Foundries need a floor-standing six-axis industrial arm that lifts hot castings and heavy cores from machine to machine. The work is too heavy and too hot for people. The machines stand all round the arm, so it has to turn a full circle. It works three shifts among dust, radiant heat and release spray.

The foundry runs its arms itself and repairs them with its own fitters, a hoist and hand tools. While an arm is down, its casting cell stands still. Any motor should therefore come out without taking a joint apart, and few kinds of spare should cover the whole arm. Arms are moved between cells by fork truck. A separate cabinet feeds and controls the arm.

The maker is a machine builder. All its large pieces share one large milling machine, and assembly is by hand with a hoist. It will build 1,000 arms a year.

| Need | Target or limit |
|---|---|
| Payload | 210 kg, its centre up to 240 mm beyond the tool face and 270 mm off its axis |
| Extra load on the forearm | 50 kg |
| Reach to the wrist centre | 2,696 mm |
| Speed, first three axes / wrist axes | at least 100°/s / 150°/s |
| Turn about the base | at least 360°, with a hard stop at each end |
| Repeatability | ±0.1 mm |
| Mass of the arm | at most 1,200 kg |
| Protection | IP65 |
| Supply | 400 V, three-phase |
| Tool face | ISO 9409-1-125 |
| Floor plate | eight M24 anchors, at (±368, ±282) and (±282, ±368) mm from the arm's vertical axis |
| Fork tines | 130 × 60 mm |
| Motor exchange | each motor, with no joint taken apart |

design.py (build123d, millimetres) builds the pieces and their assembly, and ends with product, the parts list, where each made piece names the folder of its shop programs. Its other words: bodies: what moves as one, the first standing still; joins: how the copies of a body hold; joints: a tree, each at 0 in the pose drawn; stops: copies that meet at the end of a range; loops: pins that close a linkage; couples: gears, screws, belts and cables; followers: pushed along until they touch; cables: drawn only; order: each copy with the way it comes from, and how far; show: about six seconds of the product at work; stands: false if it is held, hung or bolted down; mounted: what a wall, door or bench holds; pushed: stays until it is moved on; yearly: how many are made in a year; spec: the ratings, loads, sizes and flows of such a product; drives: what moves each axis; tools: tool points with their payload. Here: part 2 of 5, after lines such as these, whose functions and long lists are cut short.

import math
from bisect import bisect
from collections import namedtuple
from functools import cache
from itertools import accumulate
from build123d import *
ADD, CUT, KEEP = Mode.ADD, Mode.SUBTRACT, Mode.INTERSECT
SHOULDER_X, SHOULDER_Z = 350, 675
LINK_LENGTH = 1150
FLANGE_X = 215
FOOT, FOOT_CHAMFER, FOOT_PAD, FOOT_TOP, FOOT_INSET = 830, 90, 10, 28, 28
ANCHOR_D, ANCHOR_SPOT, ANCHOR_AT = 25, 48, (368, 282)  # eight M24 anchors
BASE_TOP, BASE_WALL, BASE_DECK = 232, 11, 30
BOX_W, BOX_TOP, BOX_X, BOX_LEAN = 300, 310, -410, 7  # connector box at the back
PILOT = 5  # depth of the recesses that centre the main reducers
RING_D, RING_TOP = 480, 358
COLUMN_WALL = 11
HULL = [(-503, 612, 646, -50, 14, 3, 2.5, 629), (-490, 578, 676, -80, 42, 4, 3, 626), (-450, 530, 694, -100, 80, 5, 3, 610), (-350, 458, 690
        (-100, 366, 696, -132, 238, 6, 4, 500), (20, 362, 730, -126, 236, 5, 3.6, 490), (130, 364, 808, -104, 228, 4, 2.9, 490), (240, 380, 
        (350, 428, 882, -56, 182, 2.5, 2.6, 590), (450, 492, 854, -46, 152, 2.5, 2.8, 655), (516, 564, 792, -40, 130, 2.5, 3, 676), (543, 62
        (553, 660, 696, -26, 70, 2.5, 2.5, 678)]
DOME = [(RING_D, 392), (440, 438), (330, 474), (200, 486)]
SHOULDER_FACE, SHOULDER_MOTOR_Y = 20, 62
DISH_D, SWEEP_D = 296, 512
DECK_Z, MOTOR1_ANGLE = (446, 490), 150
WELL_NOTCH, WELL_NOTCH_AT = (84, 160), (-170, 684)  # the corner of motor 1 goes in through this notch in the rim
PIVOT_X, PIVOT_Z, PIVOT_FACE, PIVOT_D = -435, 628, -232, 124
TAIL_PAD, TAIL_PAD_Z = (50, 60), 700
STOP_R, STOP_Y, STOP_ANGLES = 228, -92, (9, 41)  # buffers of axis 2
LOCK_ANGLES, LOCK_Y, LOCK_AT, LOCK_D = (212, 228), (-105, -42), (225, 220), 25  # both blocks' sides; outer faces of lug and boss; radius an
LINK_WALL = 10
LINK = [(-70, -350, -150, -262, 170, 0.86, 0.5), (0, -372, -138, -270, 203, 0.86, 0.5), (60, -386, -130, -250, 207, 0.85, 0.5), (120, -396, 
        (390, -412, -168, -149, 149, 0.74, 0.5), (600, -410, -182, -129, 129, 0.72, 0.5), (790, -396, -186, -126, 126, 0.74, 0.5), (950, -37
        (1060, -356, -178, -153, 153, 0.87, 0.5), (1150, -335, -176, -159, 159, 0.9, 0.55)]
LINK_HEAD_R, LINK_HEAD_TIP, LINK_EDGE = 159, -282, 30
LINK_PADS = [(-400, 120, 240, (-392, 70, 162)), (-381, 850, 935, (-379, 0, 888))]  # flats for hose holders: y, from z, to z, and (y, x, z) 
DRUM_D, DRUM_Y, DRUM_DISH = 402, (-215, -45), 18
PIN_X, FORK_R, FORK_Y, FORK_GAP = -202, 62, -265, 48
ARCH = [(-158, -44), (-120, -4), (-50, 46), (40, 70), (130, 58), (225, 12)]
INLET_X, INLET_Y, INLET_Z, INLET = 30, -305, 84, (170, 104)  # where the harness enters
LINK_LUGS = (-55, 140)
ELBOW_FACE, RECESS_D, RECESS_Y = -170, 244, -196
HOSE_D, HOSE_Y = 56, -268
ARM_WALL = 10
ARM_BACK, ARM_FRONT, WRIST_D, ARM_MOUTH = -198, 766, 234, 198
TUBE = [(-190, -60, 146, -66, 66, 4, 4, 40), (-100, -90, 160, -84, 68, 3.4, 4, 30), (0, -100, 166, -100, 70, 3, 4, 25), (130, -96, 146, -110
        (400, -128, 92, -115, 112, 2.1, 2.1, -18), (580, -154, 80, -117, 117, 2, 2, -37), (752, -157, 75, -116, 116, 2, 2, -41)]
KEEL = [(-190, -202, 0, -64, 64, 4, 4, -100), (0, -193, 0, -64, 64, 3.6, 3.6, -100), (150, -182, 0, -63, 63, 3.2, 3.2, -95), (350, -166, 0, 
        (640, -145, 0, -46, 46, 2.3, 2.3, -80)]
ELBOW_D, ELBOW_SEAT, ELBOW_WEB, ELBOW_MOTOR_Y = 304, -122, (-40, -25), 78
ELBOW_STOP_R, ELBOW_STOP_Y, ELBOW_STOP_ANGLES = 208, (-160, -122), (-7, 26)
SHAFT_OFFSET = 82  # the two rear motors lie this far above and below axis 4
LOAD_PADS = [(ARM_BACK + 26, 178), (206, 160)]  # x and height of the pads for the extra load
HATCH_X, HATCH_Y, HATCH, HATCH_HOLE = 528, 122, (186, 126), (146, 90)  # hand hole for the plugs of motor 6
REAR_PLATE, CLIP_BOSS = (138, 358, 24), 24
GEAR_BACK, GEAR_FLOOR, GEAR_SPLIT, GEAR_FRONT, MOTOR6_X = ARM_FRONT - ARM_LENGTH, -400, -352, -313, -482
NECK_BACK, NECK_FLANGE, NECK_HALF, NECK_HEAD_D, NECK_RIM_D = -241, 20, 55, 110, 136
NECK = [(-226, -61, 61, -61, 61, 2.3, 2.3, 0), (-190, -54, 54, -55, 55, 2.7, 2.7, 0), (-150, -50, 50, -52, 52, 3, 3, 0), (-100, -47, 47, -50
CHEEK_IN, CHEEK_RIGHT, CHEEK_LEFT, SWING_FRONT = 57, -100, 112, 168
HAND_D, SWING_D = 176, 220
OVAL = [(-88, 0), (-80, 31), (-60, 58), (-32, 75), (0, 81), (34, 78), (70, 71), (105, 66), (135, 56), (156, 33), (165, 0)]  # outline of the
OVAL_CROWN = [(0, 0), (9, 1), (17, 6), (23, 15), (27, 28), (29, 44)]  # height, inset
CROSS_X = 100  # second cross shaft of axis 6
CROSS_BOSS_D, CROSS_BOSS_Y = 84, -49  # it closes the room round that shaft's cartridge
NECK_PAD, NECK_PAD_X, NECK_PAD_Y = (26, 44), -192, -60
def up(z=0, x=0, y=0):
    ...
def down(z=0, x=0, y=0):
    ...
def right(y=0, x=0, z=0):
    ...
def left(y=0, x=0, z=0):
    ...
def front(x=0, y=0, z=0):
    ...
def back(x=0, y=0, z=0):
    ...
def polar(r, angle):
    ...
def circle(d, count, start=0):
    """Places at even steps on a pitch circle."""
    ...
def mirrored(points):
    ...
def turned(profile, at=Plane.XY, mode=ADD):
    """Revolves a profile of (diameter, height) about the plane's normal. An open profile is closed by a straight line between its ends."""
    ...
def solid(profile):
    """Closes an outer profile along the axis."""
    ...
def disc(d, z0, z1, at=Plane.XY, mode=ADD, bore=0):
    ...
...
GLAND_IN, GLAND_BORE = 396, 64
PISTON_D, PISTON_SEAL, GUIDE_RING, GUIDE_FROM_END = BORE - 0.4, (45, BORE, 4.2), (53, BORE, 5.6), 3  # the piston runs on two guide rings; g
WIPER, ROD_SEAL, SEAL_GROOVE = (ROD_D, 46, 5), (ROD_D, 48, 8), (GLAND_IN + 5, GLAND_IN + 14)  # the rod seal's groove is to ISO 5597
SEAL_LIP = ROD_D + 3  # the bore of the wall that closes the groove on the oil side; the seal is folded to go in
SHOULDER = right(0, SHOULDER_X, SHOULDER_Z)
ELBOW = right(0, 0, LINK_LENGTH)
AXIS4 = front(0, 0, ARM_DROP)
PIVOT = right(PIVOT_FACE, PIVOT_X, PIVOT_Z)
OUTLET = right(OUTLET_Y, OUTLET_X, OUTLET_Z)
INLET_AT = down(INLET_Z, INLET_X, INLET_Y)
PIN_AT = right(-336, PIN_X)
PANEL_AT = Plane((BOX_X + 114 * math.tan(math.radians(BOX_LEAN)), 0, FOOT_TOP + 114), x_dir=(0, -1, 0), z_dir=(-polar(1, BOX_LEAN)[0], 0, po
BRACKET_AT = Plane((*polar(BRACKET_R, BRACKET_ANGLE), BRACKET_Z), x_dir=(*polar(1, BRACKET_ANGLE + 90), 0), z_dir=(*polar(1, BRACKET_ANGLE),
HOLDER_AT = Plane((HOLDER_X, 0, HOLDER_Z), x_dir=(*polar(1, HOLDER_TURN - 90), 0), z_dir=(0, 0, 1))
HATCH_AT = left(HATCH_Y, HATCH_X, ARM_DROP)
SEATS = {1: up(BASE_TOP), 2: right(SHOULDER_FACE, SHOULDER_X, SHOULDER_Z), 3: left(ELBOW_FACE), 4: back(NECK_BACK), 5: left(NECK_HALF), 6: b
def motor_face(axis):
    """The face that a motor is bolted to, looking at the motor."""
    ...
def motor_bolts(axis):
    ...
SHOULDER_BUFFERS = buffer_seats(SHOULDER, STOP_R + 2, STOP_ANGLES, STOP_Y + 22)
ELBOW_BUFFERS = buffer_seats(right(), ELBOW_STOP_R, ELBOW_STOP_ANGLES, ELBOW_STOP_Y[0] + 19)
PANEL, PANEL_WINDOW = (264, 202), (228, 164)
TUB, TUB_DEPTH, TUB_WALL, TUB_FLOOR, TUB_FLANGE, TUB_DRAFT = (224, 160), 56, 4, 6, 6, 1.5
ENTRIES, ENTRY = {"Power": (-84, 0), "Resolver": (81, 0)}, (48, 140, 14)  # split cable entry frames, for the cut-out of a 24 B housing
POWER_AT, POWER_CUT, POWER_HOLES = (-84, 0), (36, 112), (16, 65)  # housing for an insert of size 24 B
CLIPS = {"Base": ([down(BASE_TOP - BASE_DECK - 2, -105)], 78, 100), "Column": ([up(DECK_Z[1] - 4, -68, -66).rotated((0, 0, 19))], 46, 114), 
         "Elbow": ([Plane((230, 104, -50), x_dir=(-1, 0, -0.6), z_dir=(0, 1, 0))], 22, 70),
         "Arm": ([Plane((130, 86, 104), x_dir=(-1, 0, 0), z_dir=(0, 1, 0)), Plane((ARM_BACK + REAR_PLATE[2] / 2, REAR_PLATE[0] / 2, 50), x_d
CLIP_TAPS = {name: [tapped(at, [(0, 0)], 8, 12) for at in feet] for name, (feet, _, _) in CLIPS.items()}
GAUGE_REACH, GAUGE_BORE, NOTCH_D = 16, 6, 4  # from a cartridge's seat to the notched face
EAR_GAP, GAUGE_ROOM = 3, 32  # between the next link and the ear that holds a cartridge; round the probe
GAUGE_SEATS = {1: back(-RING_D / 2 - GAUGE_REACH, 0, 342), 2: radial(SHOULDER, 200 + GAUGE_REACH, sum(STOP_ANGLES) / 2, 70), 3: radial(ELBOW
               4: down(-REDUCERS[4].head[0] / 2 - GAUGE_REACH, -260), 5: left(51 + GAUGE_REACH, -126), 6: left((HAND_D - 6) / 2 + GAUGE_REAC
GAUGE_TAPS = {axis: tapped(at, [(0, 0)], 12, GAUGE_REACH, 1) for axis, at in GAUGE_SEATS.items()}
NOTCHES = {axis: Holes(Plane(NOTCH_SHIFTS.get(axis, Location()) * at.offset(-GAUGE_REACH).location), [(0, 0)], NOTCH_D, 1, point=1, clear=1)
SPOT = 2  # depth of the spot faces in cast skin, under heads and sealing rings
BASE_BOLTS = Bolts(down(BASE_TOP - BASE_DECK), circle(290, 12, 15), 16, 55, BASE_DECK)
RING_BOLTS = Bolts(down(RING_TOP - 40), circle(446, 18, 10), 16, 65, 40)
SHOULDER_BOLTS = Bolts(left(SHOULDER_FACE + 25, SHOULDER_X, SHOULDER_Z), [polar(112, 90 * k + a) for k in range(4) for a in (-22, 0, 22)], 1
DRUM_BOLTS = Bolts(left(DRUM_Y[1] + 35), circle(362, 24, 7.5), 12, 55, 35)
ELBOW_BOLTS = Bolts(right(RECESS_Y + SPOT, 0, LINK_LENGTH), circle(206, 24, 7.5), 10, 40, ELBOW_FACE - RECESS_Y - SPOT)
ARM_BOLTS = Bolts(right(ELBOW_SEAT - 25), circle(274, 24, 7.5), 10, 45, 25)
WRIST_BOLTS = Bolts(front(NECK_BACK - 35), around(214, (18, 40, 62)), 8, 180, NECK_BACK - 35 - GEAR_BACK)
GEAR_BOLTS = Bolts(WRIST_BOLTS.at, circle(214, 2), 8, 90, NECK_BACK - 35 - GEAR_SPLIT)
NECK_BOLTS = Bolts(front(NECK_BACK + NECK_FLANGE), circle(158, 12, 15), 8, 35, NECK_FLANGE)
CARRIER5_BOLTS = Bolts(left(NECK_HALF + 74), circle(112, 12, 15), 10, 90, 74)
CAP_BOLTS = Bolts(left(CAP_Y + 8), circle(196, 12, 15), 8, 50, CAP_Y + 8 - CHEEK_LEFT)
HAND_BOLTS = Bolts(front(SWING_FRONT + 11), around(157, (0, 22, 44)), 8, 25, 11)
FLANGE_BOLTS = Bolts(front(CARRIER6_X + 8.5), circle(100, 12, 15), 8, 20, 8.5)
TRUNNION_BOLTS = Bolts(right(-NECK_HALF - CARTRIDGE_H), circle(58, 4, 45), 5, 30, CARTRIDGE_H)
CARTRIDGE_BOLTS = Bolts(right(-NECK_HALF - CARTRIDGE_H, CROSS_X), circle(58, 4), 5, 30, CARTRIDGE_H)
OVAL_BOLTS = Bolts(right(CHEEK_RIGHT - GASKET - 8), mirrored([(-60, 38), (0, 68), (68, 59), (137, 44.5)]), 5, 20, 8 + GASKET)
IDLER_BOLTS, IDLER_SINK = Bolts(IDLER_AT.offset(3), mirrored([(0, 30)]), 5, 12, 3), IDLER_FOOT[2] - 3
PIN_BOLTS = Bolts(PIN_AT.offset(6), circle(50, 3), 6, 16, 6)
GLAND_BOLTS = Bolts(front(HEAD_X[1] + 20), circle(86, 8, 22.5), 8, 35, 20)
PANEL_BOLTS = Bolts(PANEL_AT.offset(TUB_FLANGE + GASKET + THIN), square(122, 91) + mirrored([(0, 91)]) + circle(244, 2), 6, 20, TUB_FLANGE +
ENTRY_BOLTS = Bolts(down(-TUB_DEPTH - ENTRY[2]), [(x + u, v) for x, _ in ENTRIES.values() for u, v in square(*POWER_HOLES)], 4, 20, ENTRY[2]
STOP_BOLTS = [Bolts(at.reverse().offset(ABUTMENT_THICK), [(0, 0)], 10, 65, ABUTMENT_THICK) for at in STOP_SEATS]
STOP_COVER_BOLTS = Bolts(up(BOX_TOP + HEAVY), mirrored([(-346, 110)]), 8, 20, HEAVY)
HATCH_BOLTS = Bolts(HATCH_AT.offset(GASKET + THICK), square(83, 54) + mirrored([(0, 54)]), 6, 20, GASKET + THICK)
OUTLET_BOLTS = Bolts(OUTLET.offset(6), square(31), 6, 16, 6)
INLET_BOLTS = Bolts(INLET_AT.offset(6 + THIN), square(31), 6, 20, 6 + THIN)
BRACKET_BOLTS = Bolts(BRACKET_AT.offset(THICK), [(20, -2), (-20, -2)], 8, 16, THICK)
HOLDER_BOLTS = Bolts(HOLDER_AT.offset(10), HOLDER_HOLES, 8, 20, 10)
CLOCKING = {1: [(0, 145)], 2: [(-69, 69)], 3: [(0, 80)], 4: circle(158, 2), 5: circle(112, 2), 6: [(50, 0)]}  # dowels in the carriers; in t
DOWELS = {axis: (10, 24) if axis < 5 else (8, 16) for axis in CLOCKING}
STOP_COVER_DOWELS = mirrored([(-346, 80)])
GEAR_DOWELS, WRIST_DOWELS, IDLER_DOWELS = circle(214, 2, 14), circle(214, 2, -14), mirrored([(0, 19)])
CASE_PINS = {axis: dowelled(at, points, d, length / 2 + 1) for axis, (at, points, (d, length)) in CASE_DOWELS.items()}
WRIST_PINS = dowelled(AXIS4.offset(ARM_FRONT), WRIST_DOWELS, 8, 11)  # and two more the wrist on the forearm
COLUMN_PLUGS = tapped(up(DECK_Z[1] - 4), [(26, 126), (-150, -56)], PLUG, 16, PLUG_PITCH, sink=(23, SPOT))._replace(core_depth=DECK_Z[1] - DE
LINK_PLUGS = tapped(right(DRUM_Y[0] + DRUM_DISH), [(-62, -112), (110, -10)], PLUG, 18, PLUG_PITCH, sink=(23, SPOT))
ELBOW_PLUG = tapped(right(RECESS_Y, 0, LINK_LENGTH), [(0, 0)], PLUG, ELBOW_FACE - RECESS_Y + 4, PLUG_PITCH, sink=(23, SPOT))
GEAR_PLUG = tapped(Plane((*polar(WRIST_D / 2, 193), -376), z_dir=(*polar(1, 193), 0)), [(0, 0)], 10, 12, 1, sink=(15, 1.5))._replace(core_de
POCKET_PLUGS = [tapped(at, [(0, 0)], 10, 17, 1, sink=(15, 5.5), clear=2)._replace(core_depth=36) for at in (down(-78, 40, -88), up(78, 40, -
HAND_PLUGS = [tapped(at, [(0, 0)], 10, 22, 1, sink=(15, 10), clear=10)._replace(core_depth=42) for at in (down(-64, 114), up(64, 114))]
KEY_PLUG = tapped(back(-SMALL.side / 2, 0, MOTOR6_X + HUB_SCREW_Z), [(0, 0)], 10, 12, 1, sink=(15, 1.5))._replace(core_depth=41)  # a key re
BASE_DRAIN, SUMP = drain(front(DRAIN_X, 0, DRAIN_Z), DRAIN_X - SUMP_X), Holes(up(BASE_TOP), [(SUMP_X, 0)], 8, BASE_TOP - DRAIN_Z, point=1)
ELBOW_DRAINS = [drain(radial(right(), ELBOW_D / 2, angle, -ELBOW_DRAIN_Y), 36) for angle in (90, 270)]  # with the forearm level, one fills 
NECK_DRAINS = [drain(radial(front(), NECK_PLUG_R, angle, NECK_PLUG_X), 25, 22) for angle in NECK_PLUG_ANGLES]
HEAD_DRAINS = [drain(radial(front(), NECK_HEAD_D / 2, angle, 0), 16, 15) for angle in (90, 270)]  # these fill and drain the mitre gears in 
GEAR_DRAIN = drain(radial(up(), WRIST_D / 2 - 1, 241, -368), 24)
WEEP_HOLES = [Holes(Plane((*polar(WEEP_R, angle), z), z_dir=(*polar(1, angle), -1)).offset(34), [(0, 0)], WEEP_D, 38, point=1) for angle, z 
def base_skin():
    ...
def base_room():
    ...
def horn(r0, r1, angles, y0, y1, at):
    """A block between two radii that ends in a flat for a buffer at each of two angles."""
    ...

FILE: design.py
@cache
def column_skin():
    with BuildPart() as foot:
        with BuildSketch(Plane.XZ):
            with BuildLine():
                dome = Spline(*[(d / 2, z) for d, z in DOME], tangents=[(0, 1), (-1, 0)])
                Polyline(dome @ 1, (0, DOME[-1][1]), (0, RING_TOP), (RING_D / 2, RING_TOP), dome @ 0)
            make_face()
        revolve(axis=Axis.Z)
    with BuildPart() as boss:
        turned(solid([(PIVOT_D - 14, PIVOT_FACE + 20), (PIVOT_D - 6, -120), (PIVOT_D - 8, -12), (PIVOT_D - 16, 0)]), PIVOT)
    with BuildPart() as column:
        add(sculpted(HULL, 36))
        blend(column, foot.part, 24)
        add(boss.part)
        slab(*TAIL_PAD, TAIL_PAD_Z - 14, TAIL_PAD_Z, up(0, PIVOT_X), 8)
        slab(86, 86, -50, 0, OUTLET, 14)
        slab(90, 34, -20, 0, BRACKET_AT, 6)
        turned(solid([(SWEEP_D - 70, PILOT - SHOULDER_FACE), (SWEEP_D, 30), (SWEEP_D, 300)]), SHOULDER, CUT)
        add(horn(204, STOP_R + 27, STOP_ANGLES, STOP_Y, 12, SHOULDER))
        add(horn(204, SWEEP_D / 2 + 6, LOCK_ANGLES, LOCK_Y[1], 18, SHOULDER))
        for y, r0, r1, wider in ((11, 190, STOP_R + 26, -0.5), (84, 140, 168, 3)):
            with BuildSketch(SHOULDER.offset(-y)):
                Polygon(*(polar(r, STOP_ANGLES[k] + wider * (2 * k - 1)) for r, k in ((r0, 0), (r1, 0), (r1, 1), (r0, 1))), align=None)
        loft()
        slab(2 * GAUGE_ROOM, GAUGE_ROOM, 0, 60, GAUGE_SEATS[2], 8, CUT, centre=(GAUGE_ROOM / 2, 0))
        turned(solid([(DISH_D - 26, SHOULDER_MOTOR_Y), (DISH_D, SHOULDER_MOTOR_Y + 14), (DISH_D + 22, 260)]), left(0, SHOULDER_X, SHOULDER_Z), CUT)
    return column.part


@cache
def column_room():
    floor = DECK_Z[1] - 4
    with BuildPart() as room:
        add(sculpted(HULL[1:11], 20, COLUMN_WALL))
        prism([(-484, 300), (410, 300), (410, SHOULDER_Z), (250, SHOULDER_Z), (250, 900), (-484, 900)], -300, 200, right(), mode=KEEP)
        disc(PIVOT_D - 16, -176, 0, PIVOT, CUT)
        turned(solid([(64, -177), (64, -76), (45, -62), (45, 1)]), PIVOT)
        turned(solid([(RING_D - 10, 300), (RING_D - 10, 440), (RING_D - 90, floor)]), mode=CUT)
        disc(SWEEP_D + 2 * COLUMN_WALL, -40, 300, SHOULDER, CUT)
        disc(DISH_D + 46, -300, 0, SHOULDER, CUT)
        slab(90, 90, -22, 0, OUTLET, 14, CUT)
        prism([(-330, -84), (76, -84), (76, 200), (-240, 200), (-330, 100)], floor + 40, 830, r=36)
        slab(LARGE.side + 6, LARGE.side + 6, -32, 0, motor_face(1), 16, CUT)
        slab(LARGE.side + 34, LARGE.side + 34, 0.5, 200, motor_face(1), 24)
        slab(*WELL_NOTCH, 180, 245, left(0, *WELL_NOTCH_AT), 20)
        disc(HOSE_D + 4, -60, 1, OUTLET)
        turned(solid([(402, RING_TOP - 1), (402, 428), (350, DECK_Z[0])]))
        disc(84, -85, 1, motor_face(1))
        disc(112, DECK_Z[0] - 1, DECK_Z[1] + 2)
        disc(76, -SHOULDER_MOTOR_Y - 1, 0, SHOULDER)
    return room.part


def link_rows():
    """The link arm's rows, closed at the top by the round head with its soft edge."""
    *rows, (_, y0, y1, _, _, face, flank) = LINK
    for angle in (0, 15, 30, 45, 58, 68, 76, 82, 86):
        half, rise = polar(LINK_HEAD_R, angle)
        edge = LINK_EDGE - math.sqrt(LINK_EDGE ** 2 - max(rise - LINK_HEAD_R + LINK_EDGE, 0) ** 2)
        rows.append((LINK_LENGTH + rise, y0 + (LINK_HEAD_TIP - y0) * rise / LINK_HEAD_R + edge, y1 - edge / 2, -half, half, face, flank))
    return rows


def lug(r0, r1, angle, y0, y1, at):
    """A rounded rib on a drum."""
    turn = lambda r, w: tuple(Vector(r, w).rotate(Axis.Z, angle))[:2]
    with BuildPart() as rib:
        prism([turn(r0 - 20, -38), turn(r0 + 8, -21), turn(r1, -16), turn(r1, 16), turn(r0 + 8, 21), turn(r0 - 20, 38)], -y1, -y0, at, 12)
    return rib.part


@cache
def link_skin():
    with BuildPart() as link:
        add(sculpted(link_rows(), 44, outline=link_section))
        with BuildSketch(right()):
            with BuildLine():
                ThreePointArc((PIN_X - FORK_R - 8, 0), (PIN_X - 8, -FORK_R), ARCH[0])
                Spline(*ARCH)
                Polyline(ARCH[-1], (ARCH[-1][0], -100), (-300, -100), (-300, 0), (PIN_X - FORK_R - 8, 0))
            make_face()
        extrude(amount=450, mode=CUT)
        fillet([e for e in newest(link) if max(e.bounding_box().size.X, e.bounding_box().size.Z) > 1], 12)
        turned(solid([(DRUM_D - 4, -DRUM_Y[1]), (DRUM_D, -DRUM_Y[0] - 12), (DRUM_D - 6, -DRUM_Y[0] - 3), (DRUM_D - 20, -DRUM_Y[0])]), right())
        for angle, depth in zip(LINK_LUGS, (DRUM_Y[0] + 4, -150)):
            add(lug(DRUM_D / 2, STOP_R + 20, angle, depth, DRUM_Y[1] - 2, right()))
        add(horn(DRUM_D / 2 - 8, STOP_R + 20, LOCK_ANGLES, LOCK_Y[0], DRUM_Y[1] - 2, right()))
        disc(RECESS_D + 14, -ELBOW_FACE - PILOT, 200, ELBOW)
        add(lug(LINK_HEAD_R - 8, LINK_HEAD_R + 26, 90, -240, -196, ELBOW))
        add(horn(ELBOW_STOP_R - 24, ELBOW_STOP_R + 24, (-114, -82), -200, ELBOW_STOP_Y[1] - 2, ELBOW))
        slab(66, GAUGE_ROOM + 20, EAR_GAP - GAUGE_REACH, 24, GAUGE_SEATS[3], 3, centre=(21, 0))
        slab(2 * GAUGE_ROOM, GAUGE_ROOM, 0, 80, GAUGE_SEATS[3], 8, CUT, centre=(-GAUGE_ROOM / 2, 0))
        prism([(-300, -100), (-150, -100), (-146, 30), (-196, 150), (-300, 150)], -FORK_Y - FORK_GAP / 2, -FORK_Y + FORK_GAP / 2, right(), 20, CUT)
        with BuildSketch(right(DRUM_Y[0] + DRUM_DISH)):
            Circle(DRUM_D / 2 - 40)
            Polygon((-120, -24), (-50, 38), (40, 60), (130, 48), (220, 0), (220, 220), (-220, 220), (-220, -220), (-120, -220), align=None, mode=CUT)
        extrude(amount=DRUM_DISH + 1, mode=CUT)
        turned(solid([(RECESS_D - 12, -RECESS_Y), (RECESS_D, -RECESS_Y + 6), (RECESS_D + 6, 400)]), ELBOW, CUT)
        fillet([e for e in newest(link) if e.bounding_box().max.Y < HOSE_Y], 5)
        slab(*INLET, 0, 70, INLET_AT, INLET[1] / 2 - 2, CUT)
        for y, z0, z1, _ in LINK_PADS:
            slab(400, z1 - z0, 0, 30, right(y, 0, (z0 + z1) / 2), mode=CUT)
    return link.part


@cache
def link_room():
    with BuildPart() as room:
        add(sculpted(LINK[2:10], 16, LINK_WALL, link_section))
        disc(RECESS_D + 6 + 2 * LINK_WALL, 100, 400, ELBOW, CUT)
        disc(DRUM_D - 50, 100, -DRUM_Y[0] - 16, right(), CUT)
        prism([(-300, 0), (300, 0), (300, INLET_Z + 18), (-125, INLET_Z + 18), (-185, 165), (-300, 165)], 100, 450, right(), mode=CUT)
        for _, z0, z1, (y, _, _) in LINK_PADS:
            slab(400, z1 - z0 + 24, -16, 30, right(y, 0, (z0 + z1) / 2), mode=CUT)
        prism([(-132, 20), (-70, 50), (-70, 130), (-160, 150), (-132, 70)], 226, 350, right(), 8)
        prism([(-214, 46), (-112, 30), (-112, 130), (-166, 150)], 303, 346, right(), 8)
        prism([(-222, 40), (-176, 40), (-158, 84), (-120, 134), (-166, 156)], 162, 228, right(), 8)
        prism([(130, 72), (181, 50), (168, 130), (130, 130)], 226, 324, right(), 8)
        disc(HOSE_D + 4, -30, 1, INLET_AT)
        slab(100, 92, LINK_LENGTH - 170, LINK_LENGTH - 90, up(0, 0, HOSE_Y - 6), 42)
        turned(solid([(316, -DRUM_Y[1] - 1), (316, 166), (286, 183)]), right())
        disc(31, -135, 45, PIN_AT)
    return room.part


@cache
def arm_skin():
    with BuildPart() as arm:
        add(sculpted(TUBE, 20))
        add(sculpted(KEEL, 12))
        turned(solid([(WRIST_D - 6, TUBE[-1][0] - 8), (WRIST_D, TUBE[-1][0] - 2), (WRIST_D, ARM_FRONT)]), AXIS4)
        slab(*REAR_PLATE[:2], ARM_BACK, ARM_BACK + REAR_PLATE[2], front(0, 0, -27), 16)
        turned(solid([(ELBOW_D - 70, 10), (ELBOW_D - 10, 34), (ELBOW_D + 4, 64), (ELBOW_D, -ELBOW_SEAT)]), right())
        slab(MEDIUM.side + 10, MEDIUM.side + 10, 20, ELBOW_MOTOR_Y, left(), 18)
        add(horn(ELBOW_D / 2 + 6, ELBOW_STOP_R + 25, ELBOW_STOP_ANGLES, ELBOW_STOP_Y[0], -60, right()))
        for x, z in LOAD_PADS:
            slab(44, 96, 90, z, up(0, x), 14)
        slab(112, 44, -40, 0, HOLDER_AT, 16)
        slab(*HATCH, -44, 0, HATCH_AT, 14)
        for at in (CLIPS["Elbow"][0][0], CLIPS["Arm"][0][0]):
            turned(solid([(CLIP_BOSS + 6, -26), (CLIP_BOSS, 0)]), at)
    return arm.part


@cache
def arm_room():
    with BuildPart() as room:
        add(sculpted(TUBE, 20, ARM_WALL))
        add(sculpted(KEEL, 12, ARM_WALL))
        slab(400, 500, ARM_BACK + 22, ARM_FRONT - 40, front(), mode=KEEP)
        disc(ELBOW_D - 12, -ELBOW_WEB[1], 200, right(), CUT)
        slab(MEDIUM.side, MEDIUM.side, ELBOW_MOTOR_Y - 28, 200, left(), 18, CUT)
        for x, z in LOAD_PADS:
            slab(40, 92, z - 30, 300, up(0, x), 14, CUT)
        slab(108, 40, -22, 0, HOLDER_AT, 16, CUT)
        disc(ARM_MOUTH - 6, ARM_FRONT - 50, ARM_FRONT + 1, AXIS4)
        for axis in (4, 5):
            disc(64, -30, 1, motor_face(axis))
        disc(60, -30, 1, motor_face(3))
        slab(*HATCH_HOLE, -44, 1, HATCH_AT, 20)
        turned(solid([(54, -ELBOW_WEB[1] - 1), (54, -ELBOW_WEB[0]), (234, -ELBOW_WEB[0]), (240, -ELBOW_WEB[0] + 3), (240, -ELBOW_SEAT + 1)]), right())
    return room.part


@cache
def neck_skin():
    with BuildPart() as neck:
        add(sculpted(NECK, 10))
        turned(solid([(186, NECK_BACK), (186, NECK_BACK + 6), (176, NECK_BACK + NECK_FLANGE), (136, NECK_BACK + NECK_FLANGE), (116, NECK_BACK + 34), (90, NECK_BACK + 44)]), front())
        disc(90, NECK_BACK - SPIGOT, NECK_BACK, front())
        slab(*NECK_PAD, -14, 0, right(NECK_PAD_Y, NECK_PAD_X), 5)
        blend(neck, turned(solid([(NECK_HEAD_D, -NECK_HALF), (NECK_HEAD_D, 20), (NECK_RIM_D, 31), (NECK_RIM_D, NECK_HALF)]), left(), Mode.PRIVATE), 3)
    return neck.part


@cache
def neck_room():
    with BuildPart() as room:
        turned(solid([(74, NECK_BACK - SPIGOT - 1), (80, -200), (76, -110), (50, TUBE_BEARING_X - 8), (50, -MITRE5_BACK + 4), (54, -47), (68, -47), (86, -39), (86, 0)]), front())
        turned(solid([(40, -NECK_HALF - 1), (40, -34), (76, -34), (86, -28), (86, NECK_HALF + 1)]), left())
    return room.part


@cache
def swing_skin():
    r = SWING_D / 2
    drop = lambda nose: [polar(r + (nose - r) * max(1 - angle / 100, 0) ** 1.5 * (1 + angle / 66), angle) for angle in range(180, -1, -15)]
    with BuildPart() as swing:
        add(Solid.make_loft([oval(drop(156), CHEEK_IN, -2), oval(drop(146), 78, 1), oval(drop(114), CHEEK_LEFT - 5, 1.5)]))
        disc(SWING_D, CHEEK_LEFT - 5, CHEEK_LEFT, left())
        add(Solid.make_loft([oval(OVAL, -CHEEK_IN, -3), oval(OVAL, -74, 0), oval(OVAL, CHEEK_RIGHT, 0)]))
        prism([(66, -2), (100, -50), (140, -54), (140, 54), (100, 50), (66, 2)], -CHEEK_IN - 4, CHEEK_IN + 4, right())
        turned(solid([(90, 98), (HAND_D - 10, 130), (HAND_D, 140), (HAND_D, SWING_FRONT)]), front())
        disc(CROSS_BOSS_D, -CROSS_BOSS_Y, CHEEK_IN + 4, right(0, CROSS_X))
        slab(44, 26, CHEEK_IN + 0.5 - GAUGE_SEATS[5].origin.Y, 0, GAUGE_SEATS[5], 10, centre=(9, 0))
        disc(NECK_RIM_D + 5, 18, CHEEK_IN + 1, left(), CUT)
    return swing.part


def gear_pocket(z0, z1, mode=ADD):
    """The room for the two cross gears and their idler."""
    with BuildSketch(right(0, CROSS_X / 2).offset(z0)) as outline:
        SlotCenterToCenter(CROSS_X, POCKET_D)
    extrude(outline.sketch, z1 - z0, mode=mode)


@cache
def swing_room():
    with BuildPart() as room:
        disc(SWING_SEATS["nose"].d - 2 * STOCK, CHEEK_IN - 1, CHEEK_LEFT + 1, left())
        disc(82, CHEEK_IN - 1, 1 - CHEEK_RIGHT, right())
        disc(42, -25, 1 - CHEEK_RIGHT, right(0, CROSS_X))
        turned(solid([(48, CROSS_X + 6), (50, 138), (134, 138), (134, SWING_FRONT + 1)]), front())
        slab(26, 56, CROSS_X - 4, 139, front(0, 47), 12)
        gear_pocket(-POCKET_Y, 1 - CHEEK_RIGHT)
    return room.part


def oval_dome(inset, lower):
    """The side cover's crowned shape, or with an inset the hollow under it."""
    shrunk = lambda step: [(38 + (x - 38) * (1 - step / 130), h * (1 - step / 80)) for x, h in OVAL]
    return Solid.make_loft([oval(shrunk(step + inset), CHEEK_RIGHT - GASKET - rise * lower) for rise, step in OVAL_CROWN])


def gear_housing_skin():
    with BuildPart() as housing:
        turned(solid(stepped(GEAR_BACK - SPIGOT, (ARM_MOUTH - PLAY, GEAR_BACK), (WRIST_D, GEAR_SPLIT))))
        slab(SMALL.side, SMALL.side, MOTOR6_X, GEAR_BACK, r=10)
    return housing.part


def gear_housing_room():
    with BuildPart() as room:
        turned(solid([(38, MOTOR6_X - 1), (38, GEAR_FLOOR), (182, GEAR_FLOOR), (192, GEAR_FLOOR + 6), (194, GEAR_SPLIT + 1)]))
        for y in (SHAFT_OFFSET, -SHAFT_OFFSET):
            disc(56, GEAR_FLOOR, GEAR_SPLIT + 1, up(0, 0, y))
    return room.part


# ---- Machining of the castings. A seat is a round recess that is bored after casting: its plane looks out of the metal.
Seat = namedtuple("Seat", "at d depth lead", defaults=(LEAD,))
STOCK = 2.5  # left on cast faces for machining


def bearing_seat(at, name, before=0, tight=TIGHT, **lead):
    """The seat of a bearing's outer ring: N7, or with twice the interference P7. With less than none it is H6, and the ring slides."""
    return Seat(at, BEARINGS[name][1] - tight, before + BEARINGS[name][2], **lead)


def ring_seat(face):
    """The recess for the O-ring under a motor's spigot."""
    return Seat(face.offset(-SPIGOT - 1), MOTOR_RING[0] + 2 * MOTOR_RING[1] + 0.6, SQUEEZED * MOTOR_RING[1] - 1, 0)


BASE_SEATS = [Seat(up(BASE_TOP + PILOT), REDUCERS[1].head[0], PILOT), Seat(up(BASE_TOP), 98, BASE_DECK + 2)]
COLUMN_SEATS = {"ring": Seat(down(RING_TOP), REDUCERS[1].pilot[0], 32, RING_LEAD), "bearing": bearing_seat(down(DECK_Z[0]), "6824", 0.5, -2 * SLIDING),  # the centre gear stands on a bearing in the reducer; this one steadies it
                "relief": Seat(down(DECK_Z[0] + BEARINGS["6824"][2] + 0.5), 142, 2, 0),  # the shoulder faces the outer ring only
                "seal": Seat(up(DECK_Z[1] - 4), 125, 12), "motor 1": Seat(motor_face(1), LARGE.spigot, SPIGOT + 1), "reducer 2": Seat(SEATS[2].offset(PILOT), REDUCERS[2].carrier, PILOT),
                "motor 2": Seat(motor_face(2), LARGE.spigot, SPIGOT + 1), "pivot": Seat(PIVOT, 50, 52), **{f"ring {axis}": ring_seat(motor_face(axis)) for axis in (1, 2)}}
LINK_SEATS = {"reducer 2": Seat(left(DRUM_Y[1]), REDUCERS[2].pilot[0], 22, RING_LEAD), "reducer 3": Seat(left(ELBOW_FACE + PILOT, 0, LINK_LENGTH), REDUCERS[3].head[0], PILOT),
              "pin head": Seat(PIN_AT.offset(40), 66, 40, 0), "pin": Seat(PIN_AT, 35, 132)}
ARM_SEATS = {"reducer 3": Seat(right(ELBOW_SEAT), REDUCERS[3].pilot[0], 20, RING_LEAD), "seal": Seat(right(ELBOW_WEB[0]), 62, 9), "motor 3": Seat(motor_face(3), MEDIUM.spigot, SPIGOT + 1),
             "motor 4": Seat(motor_face(4), SMALL.spigot, SPIGOT + 1), "motor 5": Seat(motor_face(5), SMALL.spigot, SPIGOT + 1), "wrist": Seat(AXIS4.offset(ARM_FRONT), ARM_MOUTH, 41)}
NECK_SEATS = {"bearing": bearing_seat(back(TUBE_BEARING_X - 14), "6907", 14, lead=0),  # the core's cone leads into it
              "reducer 5": Seat(left(NECK_HALF), 90, SPIGOT + 2), "cartridge": Seat(right(-NECK_HALF), CARTRIDGE_SPIGOT, CARTRIDGE_IN + 4, RING_LEAD)}
SWING_SEATS = {"reducer 5": Seat(left(CHEEK_LEFT), REDUCERS[5].pilot[0], 22, RING_LEAD), "reducer 6": Seat(front(SWING_FRONT), REDUCERS[6].pilot[0], 28, RING_LEAD),
               "nose": Seat(left(CHEEK_LEFT - 22), REDUCERS[5].case[1][0] + 4, CHEEK_LEFT - 22 - CHEEK_IN + 1, 0),  # 2 clear of reducer 5 all round
               "bearing": bearing_seat(left(-CHEEK_IN), "6814", -SUPPORT_Y - CHEEK_IN, 2 * TIGHT),  # with the shaft seal in its mouth
               "flange": Seat(right(POCKET_Y, CROSS_X), CARTRIDGE_D + 1, -POCKET_Y - NECK_HALF, 0), "cartridge": Seat(right(-NECK_HALF, CROSS_X), CARTRIDGE_SPIGOT, NECK_HALF - 12, RING_LEAD)}
PINION_PLACES = mirrored([(0, SHAFT_OFFSET)])
# The coupling of motor 6 runs in the wrist's oil: an O-ring under the motor, its own shaft seal and a plug close that room
GEAR_SEATS = {"bearing": bearing_seat(up(GEAR_FLOOR), "6807", -2), "coupling": Seat(down(MOTOR6_X), 43, GEAR_FLOOR - MOTOR6_X, 0), "motor 6": Seat(down(MOTOR6_X), SMALL.spigot, SPIGOT + 1),
              "ring 6": ring_seat(down(MOTOR6_X)), **{f"pinion {k}": bearing_seat(up(GEAR_FLOOR, *p), "6002", 0, -SLIDING) for k, p in enumerate(PINION_PLACES)},
              **{f"seal {k}": Seat(down(GEAR_BACK - SPIGOT, *p), 26, GEAR_FLOOR - GEAR_BACK + SPIGOT) for k, p in enumerate(PINION_PLACES)}}
PLATE_SEATS = [seat for p in PINION_PLACES for seat in (bearing_seat(down(GEAR_SPLIT, *p), "6002", 2 * END_PLAY, -SLIDING), Seat(down(GEAR_SPLIT, *p), 26, 11, 0))]


def lead_in(d, z, depth):
    """The two points of a profile that open a bore at the height z. The depth is negative if the bore lies below."""
    return [(round(d + 2 * abs(depth) * math.tan(math.radians(LEAD_ANGLE)), 2), z), (d, z + depth)]


def bore(seats):
    for seat in seats:
        turned(solid([*lead_in(seat.d, 0, -seat.lead), (seat.d, -seat.depth)]), seat.at, CUT)


def along_z(holes):
    """A group of holes of the wrist, for a piece whose z runs along axis 4."""
    return holes._replace(at=Plane(front().location.inverse() * holes.at.location))


def facing(holes):
    """The like holes in the piece that lies on this face."""
    return holes._replace(at=holes.at.reverse(), points=[(x, -y) for x, y in holes.points])


def clocking(axis):
    """The holes for the dowels that clock a reducer's carrier, in the piece that it is bolted to."""
    (d, length), seat = DOWELS[axis], Plane(Pos(0, 0, LINK_LENGTH * (axis == 3)) * SEATS[axis].location)
    return dowelled(seat, CLOCKING[axis], d, length / 2 + 1)


ANCHORS = Holes(up(FOOT_TOP), square(*ANCHOR_AT) + square(*ANCHOR_AT[::-1]), ANCHOR_D, FOOT_TOP + 1, (ANCHOR_SPOT, 1.5))
JACKS = tapped(up(FOOT_TOP), square(334), 10, FOOT_TOP + 6)  # jacking screws
BASE_HOLES = [ANCHORS, JACKS, BASE_BOLTS.passes(2), clocking(1), tapped(PANEL_AT, PANEL_BOLTS.points, PANEL_BOLTS.size, BASE_WALL + 3), *(bolts.passes()._replace(depth=bolts.grip + 1) for bolts in STOP_BOLTS),
              STOP_COVER_BOLTS.taps(), dowelled(up(BOX_TOP), STOP_COVER_DOWELS, 8, 9), BASE_DRAIN, SUMP, *CLIP_TAPS["Base"]]
COLUMN_HOLES = [RING_BOLTS.taps(), SHOULDER_BOLTS.passes(SHOULDER_MOTOR_Y - SHOULDER_FACE - SHOULDER_BOLTS.grip), clocking(2), motor_bolts(1).taps(), motor_bolts(2).taps(), OUTLET_BOLTS.taps(), BRACKET_BOLTS.taps(),
                COLUMN_PLUGS, GAUGE_TAPS[2], *WEEP_HOLES, *(tapped(at, [(0, 0)], 10, 16) for at in SHOULDER_BUFFERS), *CLIP_TAPS["Column"], *CLIP_TAPS["Deck"], CASE_PINS[1],
                Holes(SHOULDER.offset(-LOCK_Y[1]), [polar(*LOCK_AT)], LOCK_D, 55, point=1)]
LINK_HOLES = [DRUM_BOLTS.taps(), ELBOW_BOLTS.passes(SPOT), clocking(3), PIN_BOLTS.taps(), INLET_BOLTS.taps(), LINK_PLUGS, ELBOW_PLUG, NOTCHES[2], GAUGE_TAPS[3], CASE_PINS[2],
              Holes(right(LOCK_Y[0]), [polar(*LOCK_AT)], LOCK_D, DRUM_Y[1] - 2 - LOCK_Y[0] + 1),
              *(tapped(right(y - 10, x, z), [(u, 0) for u in (-42, -14, 14, 42)], 8, 19, sink=(15, 10)) for *_, (y, x, z) in LINK_PADS)]

ARM_HOLES = [ARM_BOLTS.taps(), *(motor_bolts(axis).taps() for axis in (3, 4, 5)), WRIST_BOLTS.taps()._replace(at=AXIS4.offset(ARM_FRONT)), HOLDER_BOLTS.taps(), HATCH_BOLTS.taps(), *ELBOW_DRAINS,
             *(tapped(at, [(0, 0)], 10, 16) for at in ELBOW_BUFFERS), *(tapped(up(z, x), mirrored([(0, 28)]), 12, 18) for x, z in LOAD_PADS), *CLIP_TAPS["Elbow"], *CLIP_TAPS["Arm"], CASE_PINS[3], WRIST_PINS]
NECK_HOLES = [NECK_BOLTS.passes(), CARRIER5_BOLTS.taps(), TRUNNION_BOLTS.taps()._replace(depth=11.5, core_depth=13), clocking(4), clocking(5), NOTCHES[5], *NECK_DRAINS, *HEAD_DRAINS]
IDLER_PINS = dowelled(IDLER_AT, IDLER_DOWELS, 5, 7)
SWING_HOLES = [CAP_BOLTS.taps(), HAND_BOLTS.taps(), CARTRIDGE_BOLTS.taps(), OVAL_BOLTS.taps(), IDLER_BOLTS.taps(), IDLER_PINS, *POCKET_PLUGS, *HAND_PLUGS, GAUGE_TAPS[5], CASE_PINS[5], CASE_PINS[6]]
COVER_HOLES = [OVAL_BOLTS.passes(22)]
GEAR_HOLES = [Holes(up(GEAR_SPLIT), WRIST_BOLTS.points, CLEARANCE[8], GEAR_SPLIT - GEAR_BACK + 1), along_z(GEAR_BOLTS.taps()), dowelled(up(GEAR_SPLIT), GEAR_DOWELS, 8, 11), GEAR_PLUG, GEAR_DRAIN,
              motor_bolts(6).taps()._replace(at=down(MOTOR6_X)), KEY_PLUG, facing(WRIST_PINS._replace(at=up(GEAR_BACK)))]
TUB_HOLES = [Holes(up(TUB_FLANGE), PANEL_BOLTS.points, CLEARANCE[6], TUB_FLANGE + 1), ENTRY_BOLTS.taps()]
PLATE_HOLES = [Holes(up(GEAR_FRONT), WRIST_BOLTS.points + GEAR_BOLTS.points, CLEARANCE[8], GEAR_FRONT - GEAR_SPLIT + 1), facing(GEAR_HOLES[2]), along_z(CASE_PINS[4])]


def make_base():
    with BuildPart() as base:
        add(base_skin())
        add(base_room(), mode=CUT)
        bore(BASE_SEATS)
        drill(*BASE_HOLES)
    return base.part


def make_column():
    with BuildPart() as column:
        add(column_skin())
        add(column_room(), mode=CUT)
        bore(COLUMN_SEATS.values())
        drill(*COLUMN_HOLES)
    return column.part


def make_link_arm():
    with BuildPart() as link:
        add(link_skin())
        add(link_room(), mode=CUT)
        bore(LINK_SEATS.values())
        drill(*LINK_HOLES)
    return link.part


def make_forearm():
    with BuildPart() as arm:
        add(arm_skin())
        add(arm_room(), mode=CUT)
        bore(ARM_SEATS.values())
        drill(*ARM_HOLES)
    return arm.part


def make_gear_housing():
    with BuildPart() as housing:
        add(gear_housing_skin())
        add(gear_housing_room(), mode=CUT)
        bore(GEAR_SEATS.values())
        drill(*GEAR_HOLES)
    return housing.part


def make_neck():
    with BuildPart() as neck:
        add(neck_skin())
        add(neck_room(), mode=CUT)
        bore(NECK_SEATS.values())
        drill(*NECK_HOLES)
    return neck.part


def make_swing_housing():
    with BuildPart() as swing:
        add(swing_skin())
        add(swing_room(), mode=CUT)
        bore(SWING_SEATS.values())
        drill(*SWING_HOLES)
    return swing.part


def cover_room():
    return oval_dome(24, 0.8).translate((0, 1, 0))


def make_side_cover():
    with BuildPart() as cover:
        add(oval_dome(0, 1))
        add(cover_room(), mode=CUT)
        drill(*COVER_HOLES)
    return cover.part


def make_cover_gasket():
    with BuildPart() as gasket:
        extrude(Face(oval(OVAL, CHEEK_RIGHT)), GASKET, dir=(0, -1, 0))
        gear_pocket(-CHEEK_RIGHT - 1, GASKET + 1 - CHEEK_RIGHT, CUT)
        drill(OVAL_BOLTS.passes()._replace(depth=OVAL_BOLTS.grip + 1))
    return gasket.part


def tub_outlines(wall, z0, z1):
    """Two outlines of the board's box, drafted from its flange, or with a wall of the room in it."""
    for z in (z0, z1):
        less = 2 * (wall - z * math.tan(math.radians(TUB_DRAFT)))
        with BuildSketch(up(z)) as outline:
            RectangleRounded(TUB[0] - less, TUB[1] - less, 10 - wall)
        yield outline.sketch


def tub_casting(stock=0):
    with BuildPart() as tub:
        with BuildSketch() as flange:
            RectangleRounded(*PANEL, 8)
        extrude(flange.sketch, TUB_FLANGE + stock, taper=TUB_DRAFT)
        loft(list(tub_outlines(0, -TUB_DEPTH - stock, 0)))
        fillet(tub.faces().filter_by(Plane.XY).sort_by(Axis.Z)[1].inner_wires()[0].edges(), 2)
    return tub.part


def tub_room(stock=0):
    with BuildPart() as room:
        loft(list(tub_outlines(TUB_WALL, TUB_FLOOR - TUB_DEPTH, TUB_FLANGE + stock + 1)))
        fillet(room.edges().group_by(Axis.Z)[0], 2)
        for place in ENTRIES.values():
            slab(*POWER_CUT, -TUB_DEPTH - stock, TUB_FLOOR - TUB_DEPTH, r=4, centre=place)
    return room.part


def make_board_box():
    """It shuts in the board and the backs of the sockets."""
    with BuildPart() as box:
        add(tub_casting())
        add(tub_room(), mode=CUT)
        drill(*TUB_HOLES)
    return box.part


def frame_gasket(outside, outside_r, window, window_r, bolts):
    with BuildPart() as gasket:
        slab(*outside, 0, GASKET, r=outside_r)
        slab(*window, 0, GASKET, r=window_r, mode=CUT)
        drill(Holes(up(GASKET), bolts.points, CLEARANCE[bolts.size], GASKET + 1))
    return gasket.part


def make_panel_gasket():
    return frame_gasket(PANEL, 8, [size - 2 * TUB_WALL for size in TUB], 6, PANEL_BOLTS)


def make_hatch_gasket():
    return frame_gasket(HATCH, 14, HATCH_HOLE, 20, HATCH_BOLTS)


# ---- Turned pieces: profiles of (diameter, height), the axis along z
def groove(d, middle, cord, ring):
    """Steps of an outer profile up to and through the groove of an O-ring, squeezed by a fifth."""
    return (d, middle - ring / 2), (round(d - 1.6 * cord, 2), middle + ring / 2)


PLATE = broken(hollow(stepped(GEAR_SPLIT, (WRIST_D, GEAR_FRONT)), stepped(GEAR_SPLIT, (62, GEAR_FRONT - 15), (REDUCERS[4].pilot[0], GEAR_FRONT))[:-1] + lead_in(REDUCERS[4].pilot[0], GEAR_FRONT, -RING_LEAD)[::-1]), 0.8)
CAP5 = broken([(0, CAP_Y + 17), (140, CAP_Y + 17), (164, CAP_Y + 10), (170, CAP_Y + 10), (170, CAP_Y), (SWING_D, CAP_Y), (SWING_D, CAP_Y + 17), (SWING_D - 6, CAP_Y + 23), (SWING_D - 40, CAP_Y + 28), (110, CAP_Y + 30), (0, CAP_Y + 30)], 0.8)
CAP5_HOLES = [CAP_BOLTS.passes(20)._replace(at=up(CAP_Y + 28), depth=29)]
# ISO 9409-1-125: pitch circle 125, outside 160, M10, pin hole 10 H7, centre bore 80 H7
FLANGE_BORE, FLANGE_GROOVE = (80, 8), (CARRIER6_X + 2, 2.5, 1.5)  # diameter and depth; start, width and depth
FLANGE_SKIRT = (138, GAUGE_SEATS[6].origin.X - 4)  # bore and end of the rim that reaches back over the reducer's carrier, and has the mastering notch
FLANGE = broken([(0, CARRIER6_X + CARRIER6_SPIGOT[1] + 0.5), *stepped(CARRIER6_X + CARRIER6_SPIGOT[1] + 0.5, (CARRIER6_SPIGOT[0], CARRIER6_X), FLANGE_SKIRT),
                 *stepped(FLANGE_SKIRT[1], (HAND_D - 6, FLANGE_GROOVE[0]), (HAND_D - 6 - 2 * FLANGE_GROOVE[2], sum(FLANGE_GROOVE[:2])), (HAND_D - 6, FLANGE_X - 5), (160, FLANGE_X)),
                 (FLANGE_BORE[0], FLANGE_X), (FLANGE_BORE[0], FLANGE_X - FLANGE_BORE[1]), (0, FLANGE_X - FLANGE_BORE[1])], 0.8)
FLANGE_HOLES = [along_z(FLANGE_BOLTS.passes(FLANGE_X - CARRIER6_X - FLANGE_BOLTS.grip))._replace(depth=FLANGE_X - CARRIER6_X + 1), tapped(up(FLANGE_X), circle(125, 12, 90)[1:], 10, 21), dowelled(up(FLANGE_X), circle(125, 12, 90)[:1], 10, 19),
                along_z(clocking(6)), along_z(NOTCHES[6])]
CABLE_TUBE_SEATS = [(98 + 4 * TIGHT, CABLE_TUBE_Z[0], BASE_TOP), (100, DECK_Z[1] - 26, CABLE_TUBE_Z[1])]  # in the base, and under the deck's seal
CABLE_TUBE = broken(hollow(stepped(CABLE_TUBE_Z[0], CABLE_TUBE_SEATS[0][::2], (CABLE_TUBE_D, CABLE_TUBE_SEATS[1][1]), CABLE_TUBE_SEATS[1][::2]), stepped(CABLE_TUBE_Z[0], (CABLE_TUBE_BORE, CABLE_TUBE_Z[1]))), 1)
TUBE_BACK, TUBE_FRONT, SHAFT6_BACK, SHAFT6_FRONT = GEAR_FLOOR - 5, -MITRE6_BACK - SHIM, MOTOR6_X + SMALL.reach + 2, -14
TUBE_BORE = BEARINGS["6802"][1] + SLIDING
WRIST_TUBE = broken(hollow(stepped(TUBE_BACK, (35 + TIGHT, WHEEL_X[5][1]), (38.1, TUBE_BEARING_X), (35 + TIGHT, TUBE_FRONT)), stepped(TUBE_BACK, (TUBE_BORE, TUBE_BACK + 5 + END_PLAY), (19.05, TUBE_FRONT - 10), (TUBE_BORE, TUBE_FRONT))))
TUBE_KEYS = (sum(WHEEL_X[5]) / 2 - 1, -MITRE5_BACK + 11)
SHAFT6 = broken(solid(stepped(SHAFT6_BACK, (JOURNAL, TUBE_BACK + 5), (17.462, TUBE_FRONT - 10), (JOURNAL, SHAFT6_FRONT))))
SHAFT6_KEYS = (SHAFT6_BACK + 11, -MITRE6_BACK + 10)
COLLAR_Z = (NECK_HALF - CARTRIDGE_IN + 9, NECK_HALF + CARTRIDGE_H - 9)
CROSS_SHAFT = broken(solid(stepped(14, (JOURNAL, COLLAR_Z[0]), (COLLAR_D, COLLAR_Z[1]), (JOURNAL, CROSS_GEAR_Y[2]))))
END_SCREW = Bolts(up(CROSS_GEAR_Y[2] + 2), [(0, 0)], 5, 12, 2)  # with a wide washer, it keeps the cross gear on
CROSS_KEYS = (MITRE6_BACK - 10, CROSS_GEAR_Y[0] + 14)
IDLER_STUB, IDLER_SCREW = (15 - SLIDING, IDLER_Z[3] - 0.5), Bolts(up(IDLER_Z[3] + END_SCREW.grip), [(0, 0)], END_SCREW.size, END_SCREW.length, END_SCREW.grip + 0.5)
IDLER_HOLES = [IDLER_BOLTS.passes(IDLER_SINK)._replace(at=up(IDLER_FOOT[2]), depth=IDLER_FOOT[2] + 1), dowelled(up(IDLER_FOOT[2]), IDLER_DOWELS, 5, IDLER_FOOT[2] + 1), IDLER_SCREW.taps()]
# As the trunnion of axis 5, a cartridge slides into its bearing by hand, and a cone leads it into the seal
CARTRIDGE_SEAT, CARTRIDGE_BORE, CARTRIDGE_RING = CARTRIDGE_D - 2 * SLIDING, BEARINGS["6002"][1] + SLIDING, -5
CARTRIDGE = broken(hollow([*stepped(-CARTRIDGE_IN, *groove(CARTRIDGE_SPIGOT - 0.03, CARTRIDGE_RING, 2, 2.65), (CARTRIDGE_SPIGOT - 0.03, 0)), (CARTRIDGE_D - 3, 0), *stepped(RING_LEAD, (CARTRIDGE_SEAT, CARTRIDGE_H))],
                          stepped(-CARTRIDGE_IN, (CARTRIDGE_BORE, 9 - CARTRIDGE_IN), (27, CARTRIDGE_H - 9 - END_PLAY), (CARTRIDGE_BORE, CARTRIDGE_H))))
CARTRIDGE_HOLES = [Holes(up(CARTRIDGE_H), CARTRIDGE_BOLTS.points, CLEARANCE[5], CARTRIDGE_H + 1)]


def tip_d(gear):
    return gear.module * (gear.teeth + 2)


def neck_d(gear):
    """Behind a spline, where the hob runs out."""
    return gear.module * (gear.teeth - 2.5) - 0.2


SHAFT_END = broken(solid([(SPLINE_NOSE[0], 0), *stepped(SPLINE_NOSE[1], (tip_d(SPLINE), SPLINE_LENGTH), (neck_d(SPLINE), SPLINE_LAND_Z)), (SPLINE_LAND[0] - 2, SPLINE_LAND_Z),
                          *stepped(SPLINE_LAND_Z + 1, *groove(SPLINE_LAND[0], SPLINE_RING_Z, SPLINE_RING[1], 2.65), SPLINE_LAND, (SHAFT_TUBE[0] - 2 * SHAFT_TUBE[1] - 0.2, SHAFT_END_LENGTH))]))
TUBE_VENT = Holes(front(SHAFT_TUBE[0] / 2, 0, SHAFT_ENDS[0] + SHAFT_END_LENGTH + 30), [(0, 0)], 3, SHAFT_TUBE[0] + 1)  # the tube breathes while it is welded
END_PLATE_RING = broken(hollow(stepped(0, END_PLATE), stepped(0, (13.5, END_PLATE[1]))))
PIVOT_SEATS = (50 + 4 * TIGHT, 50 - SLIP)
PIVOT_PIN = broken(solid(stepped(-50, (PIVOT_SEATS[0], 0), (60, 15.5), (PIVOT_SEATS[1], 50))), 1)
PIVOT_CAP = broken([(0, 50), (49.8, 50), (49.8, 50.5), (60, 50.5), (60, 64), (EYE_D - 12, 64), (EYE_D - 12, 72), (0, 72)], 1)
FORK_PIN = broken(solid(stepped(-128, (34.97, 0), (62, 6))), 1)
EYE_SEATS = [Seat(up(EYE_W / 2), 75 - TIGHT, EYE_W / 2 + 14), Seat(up(-14), 68, EYE_W / 2 - 13, 0)]
EYE_BORE = [*stepped(SOCKET_FLOOR, (REAR_THREAD[0] + 1, SOCKET_FLOOR + 6), (REAR_THREAD[0], SOCKET_X[2]))]
VENT = Holes(front(SOCKET_FLOOR), [(-22, 0)], 6, 8, point=1)  # the room behind the piston breathes through a filter on the underside
BREATHER = tapped(right(-SOCKET_D / 2, SOCKET_FLOOR - VENT.depth), [(0, 0)], 10, 11, 1)._replace(core_depth=22)
BARREL_RING = BARREL_X[1] - 8  # middle of the O-ring's groove
BARREL = broken(hollow(stepped(BARREL_X[0], (REAR_THREAD[0], REAR_THREAD_END + 4), (BARREL_D, HEAD_X[0] - 5), (BARREL_THREAD, BARREL_X[1] - 20), *groove(72.95, BARREL_RING, 2, 2.65), (72.95, BARREL_X[1])), [*lead_in(BORE, BARREL_X[0], RING_LEAD), (BORE, BARREL_X[1])]), 0.4)
HEAD_BORE = [*stepped(HEAD_X[0], (BARREL_THREAD, BARREL_X[1] - 16)), (round(BARREL_THREAD - THREAD_DEPTH * FINE, 2), BARREL_X[1] - 16), *stepped(BARREL_X[1] - 14, (73, BARREL_X[1]), (GLAND_BORE, HEAD_X[1] - 2.5)),
             (GLAND_BORE + 1.8, HEAD_X[1])]  # each O-ring enters by a cone of 20 degrees
EAR_SEATS = [Plane((EAR_AT[0], 0, side * EAR_AT[1]), x_dir=(0, 1, 0), z_dir=(-polar(1, EAR_TILT)[0], 0, side * polar(1, EAR_TILT)[1])) for side in (1, -1)]
GAUGE_AT, VALVE_AT = right(-EAR_W / 2, PORT_X, 78), right(-EAR_W / 2, PORT_X, -64)
BLEEDER, BURST_PORT = up(EAR[2][1], PORT_X), down(-EAR[2][1], PORT_X)  # the bursting disc blows toward the floor, below the accumulators' 330 bar
HEAD_HOLES = [GLAND_BOLTS.taps(), *(tapped(at, [(0, 0)], 18, 16, 1.5, sink=(34, SPOT), clear=1) for at in EAR_SEATS), *(Holes(at, [(0, 0)], 8, 40, point=1) for at in EAR_SEATS),
              *(tapped(at, [(0, 0)], 10, 12, 1, sink=(15, SPOT))._replace(core_depth=70) for at in (BLEEDER, BURST_PORT)),
              *(tapped(at, [(0, 0)], 12, 14, 1.5, sink=(23, SPOT))._replace(core_depth=EAR_W / 2) for at in (GAUGE_AT, VALVE_AT))]
GLAND = broken(hollow(stepped(GLAND_IN, *groove(GLAND_BORE - 0.05, GLAND_IN + 8, 3, 4.15), (GLAND_BORE - 0.05, HEAD_X[1]), (HEAD_D + 4, HEAD_X[1] + 30), (62, GLAND_FRONT)),
                      stepped(GLAND_IN, (SEAL_LIP, SEAL_GROOVE[0]), (ROD_SEAL[1], SEAL_GROOVE[1]), (ROD_D + 0.06, GLAND_FRONT - WIPER[2]), (WIPER[1], GLAND_FRONT))), 0.6)
GLAND_HOLES = [along_z(GLAND_BOLTS.passes(10))._replace(depth=31)]
# Piston and rod, along z from the centre of the rod end
ROD_BACK = -PISTON_FROM_PIN
ROD_SPIGOT, ROD_RING = 28, ROD_BACK + PISTON_THREAD + 5.5  # an O-ring here keeps the oil from the piston's thread
ROD_THREADS = [(24, 2, ROD_BACK + 1, ROD_BACK + PISTON_THREAD - 5), (ROD_END_THREAD, FINE, 4 - ROD_END_REACH, 32 - ROD_END_REACH)]
PISTON_GROOVES = [(GUIDE_RING, ROD_BACK + GUIDE_FROM_END), (PISTON_SEAL, ROD_BACK + (PISTON_W - PISTON_SEAL[2]) / 2), (GUIDE_RING, ROD_BACK + PISTON_W - GUIDE_FROM_END - GUIDE_RING[2])]
PISTON = broken(hollow(stepped(ROD_BACK, *(step for (d, _, width), z in PISTON_GROOVES for step in ((PISTON_D, z), (d, z + width))), (PISTON_D, ROD_BACK + PISTON_W)),
                       stepped(ROD_BACK, (24, ROD_BACK + PISTON_THREAD - 0.5), (ROD_SPIGOT, ROD_BACK + PISTON_W))), 0.3)
ROD = broken(solid(stepped(ROD_BACK + 1, (24, ROD_THREADS[0][3]), (21, ROD_BACK + PISTON_THREAD), *groove(ROD_SPIGOT - 0.04, ROD_RING, 2, 2.65), (ROD_SPIGOT - 0.04, ROD_BACK + PISTON_W), (ROD_D, -ROD_END_REACH),
                           (ROD_END_THREAD - 2.2, ROD_THREADS[1][2]), (ROD_END_THREAD, ROD_THREADS[1][3]))), 1)
PISTON_PINS = Holes(down(ROD_BACK), circle(38, 2), 5, 6, point=1)  # for a pin spanner
GAUGE_Z = (-10, 12)
CARTRIDGE_GAUGE = broken(solid(stepped(GAUGE_Z[0], (12, -2), (10.4, 0), (15.875, GAUGE_Z[1]))))  # the zeroing probe grips its head
GAUGE_HOLE = dowelled(up(GAUGE_Z[1]), [(0, 0)], GAUGE_BORE, GAUGE_Z[1] - GAUGE_Z[0] + 2)


def lathe_piece(profile, *holes):
    with BuildPart() as piece:
        turned(profile)
        drill(*holes)
    return piece.part


def make_bearing_plate():
    with BuildPart() as plate:
        turned(PLATE)
        bore(PLATE_SEATS)
        drill(*PLATE_HOLES)
    return plate.part
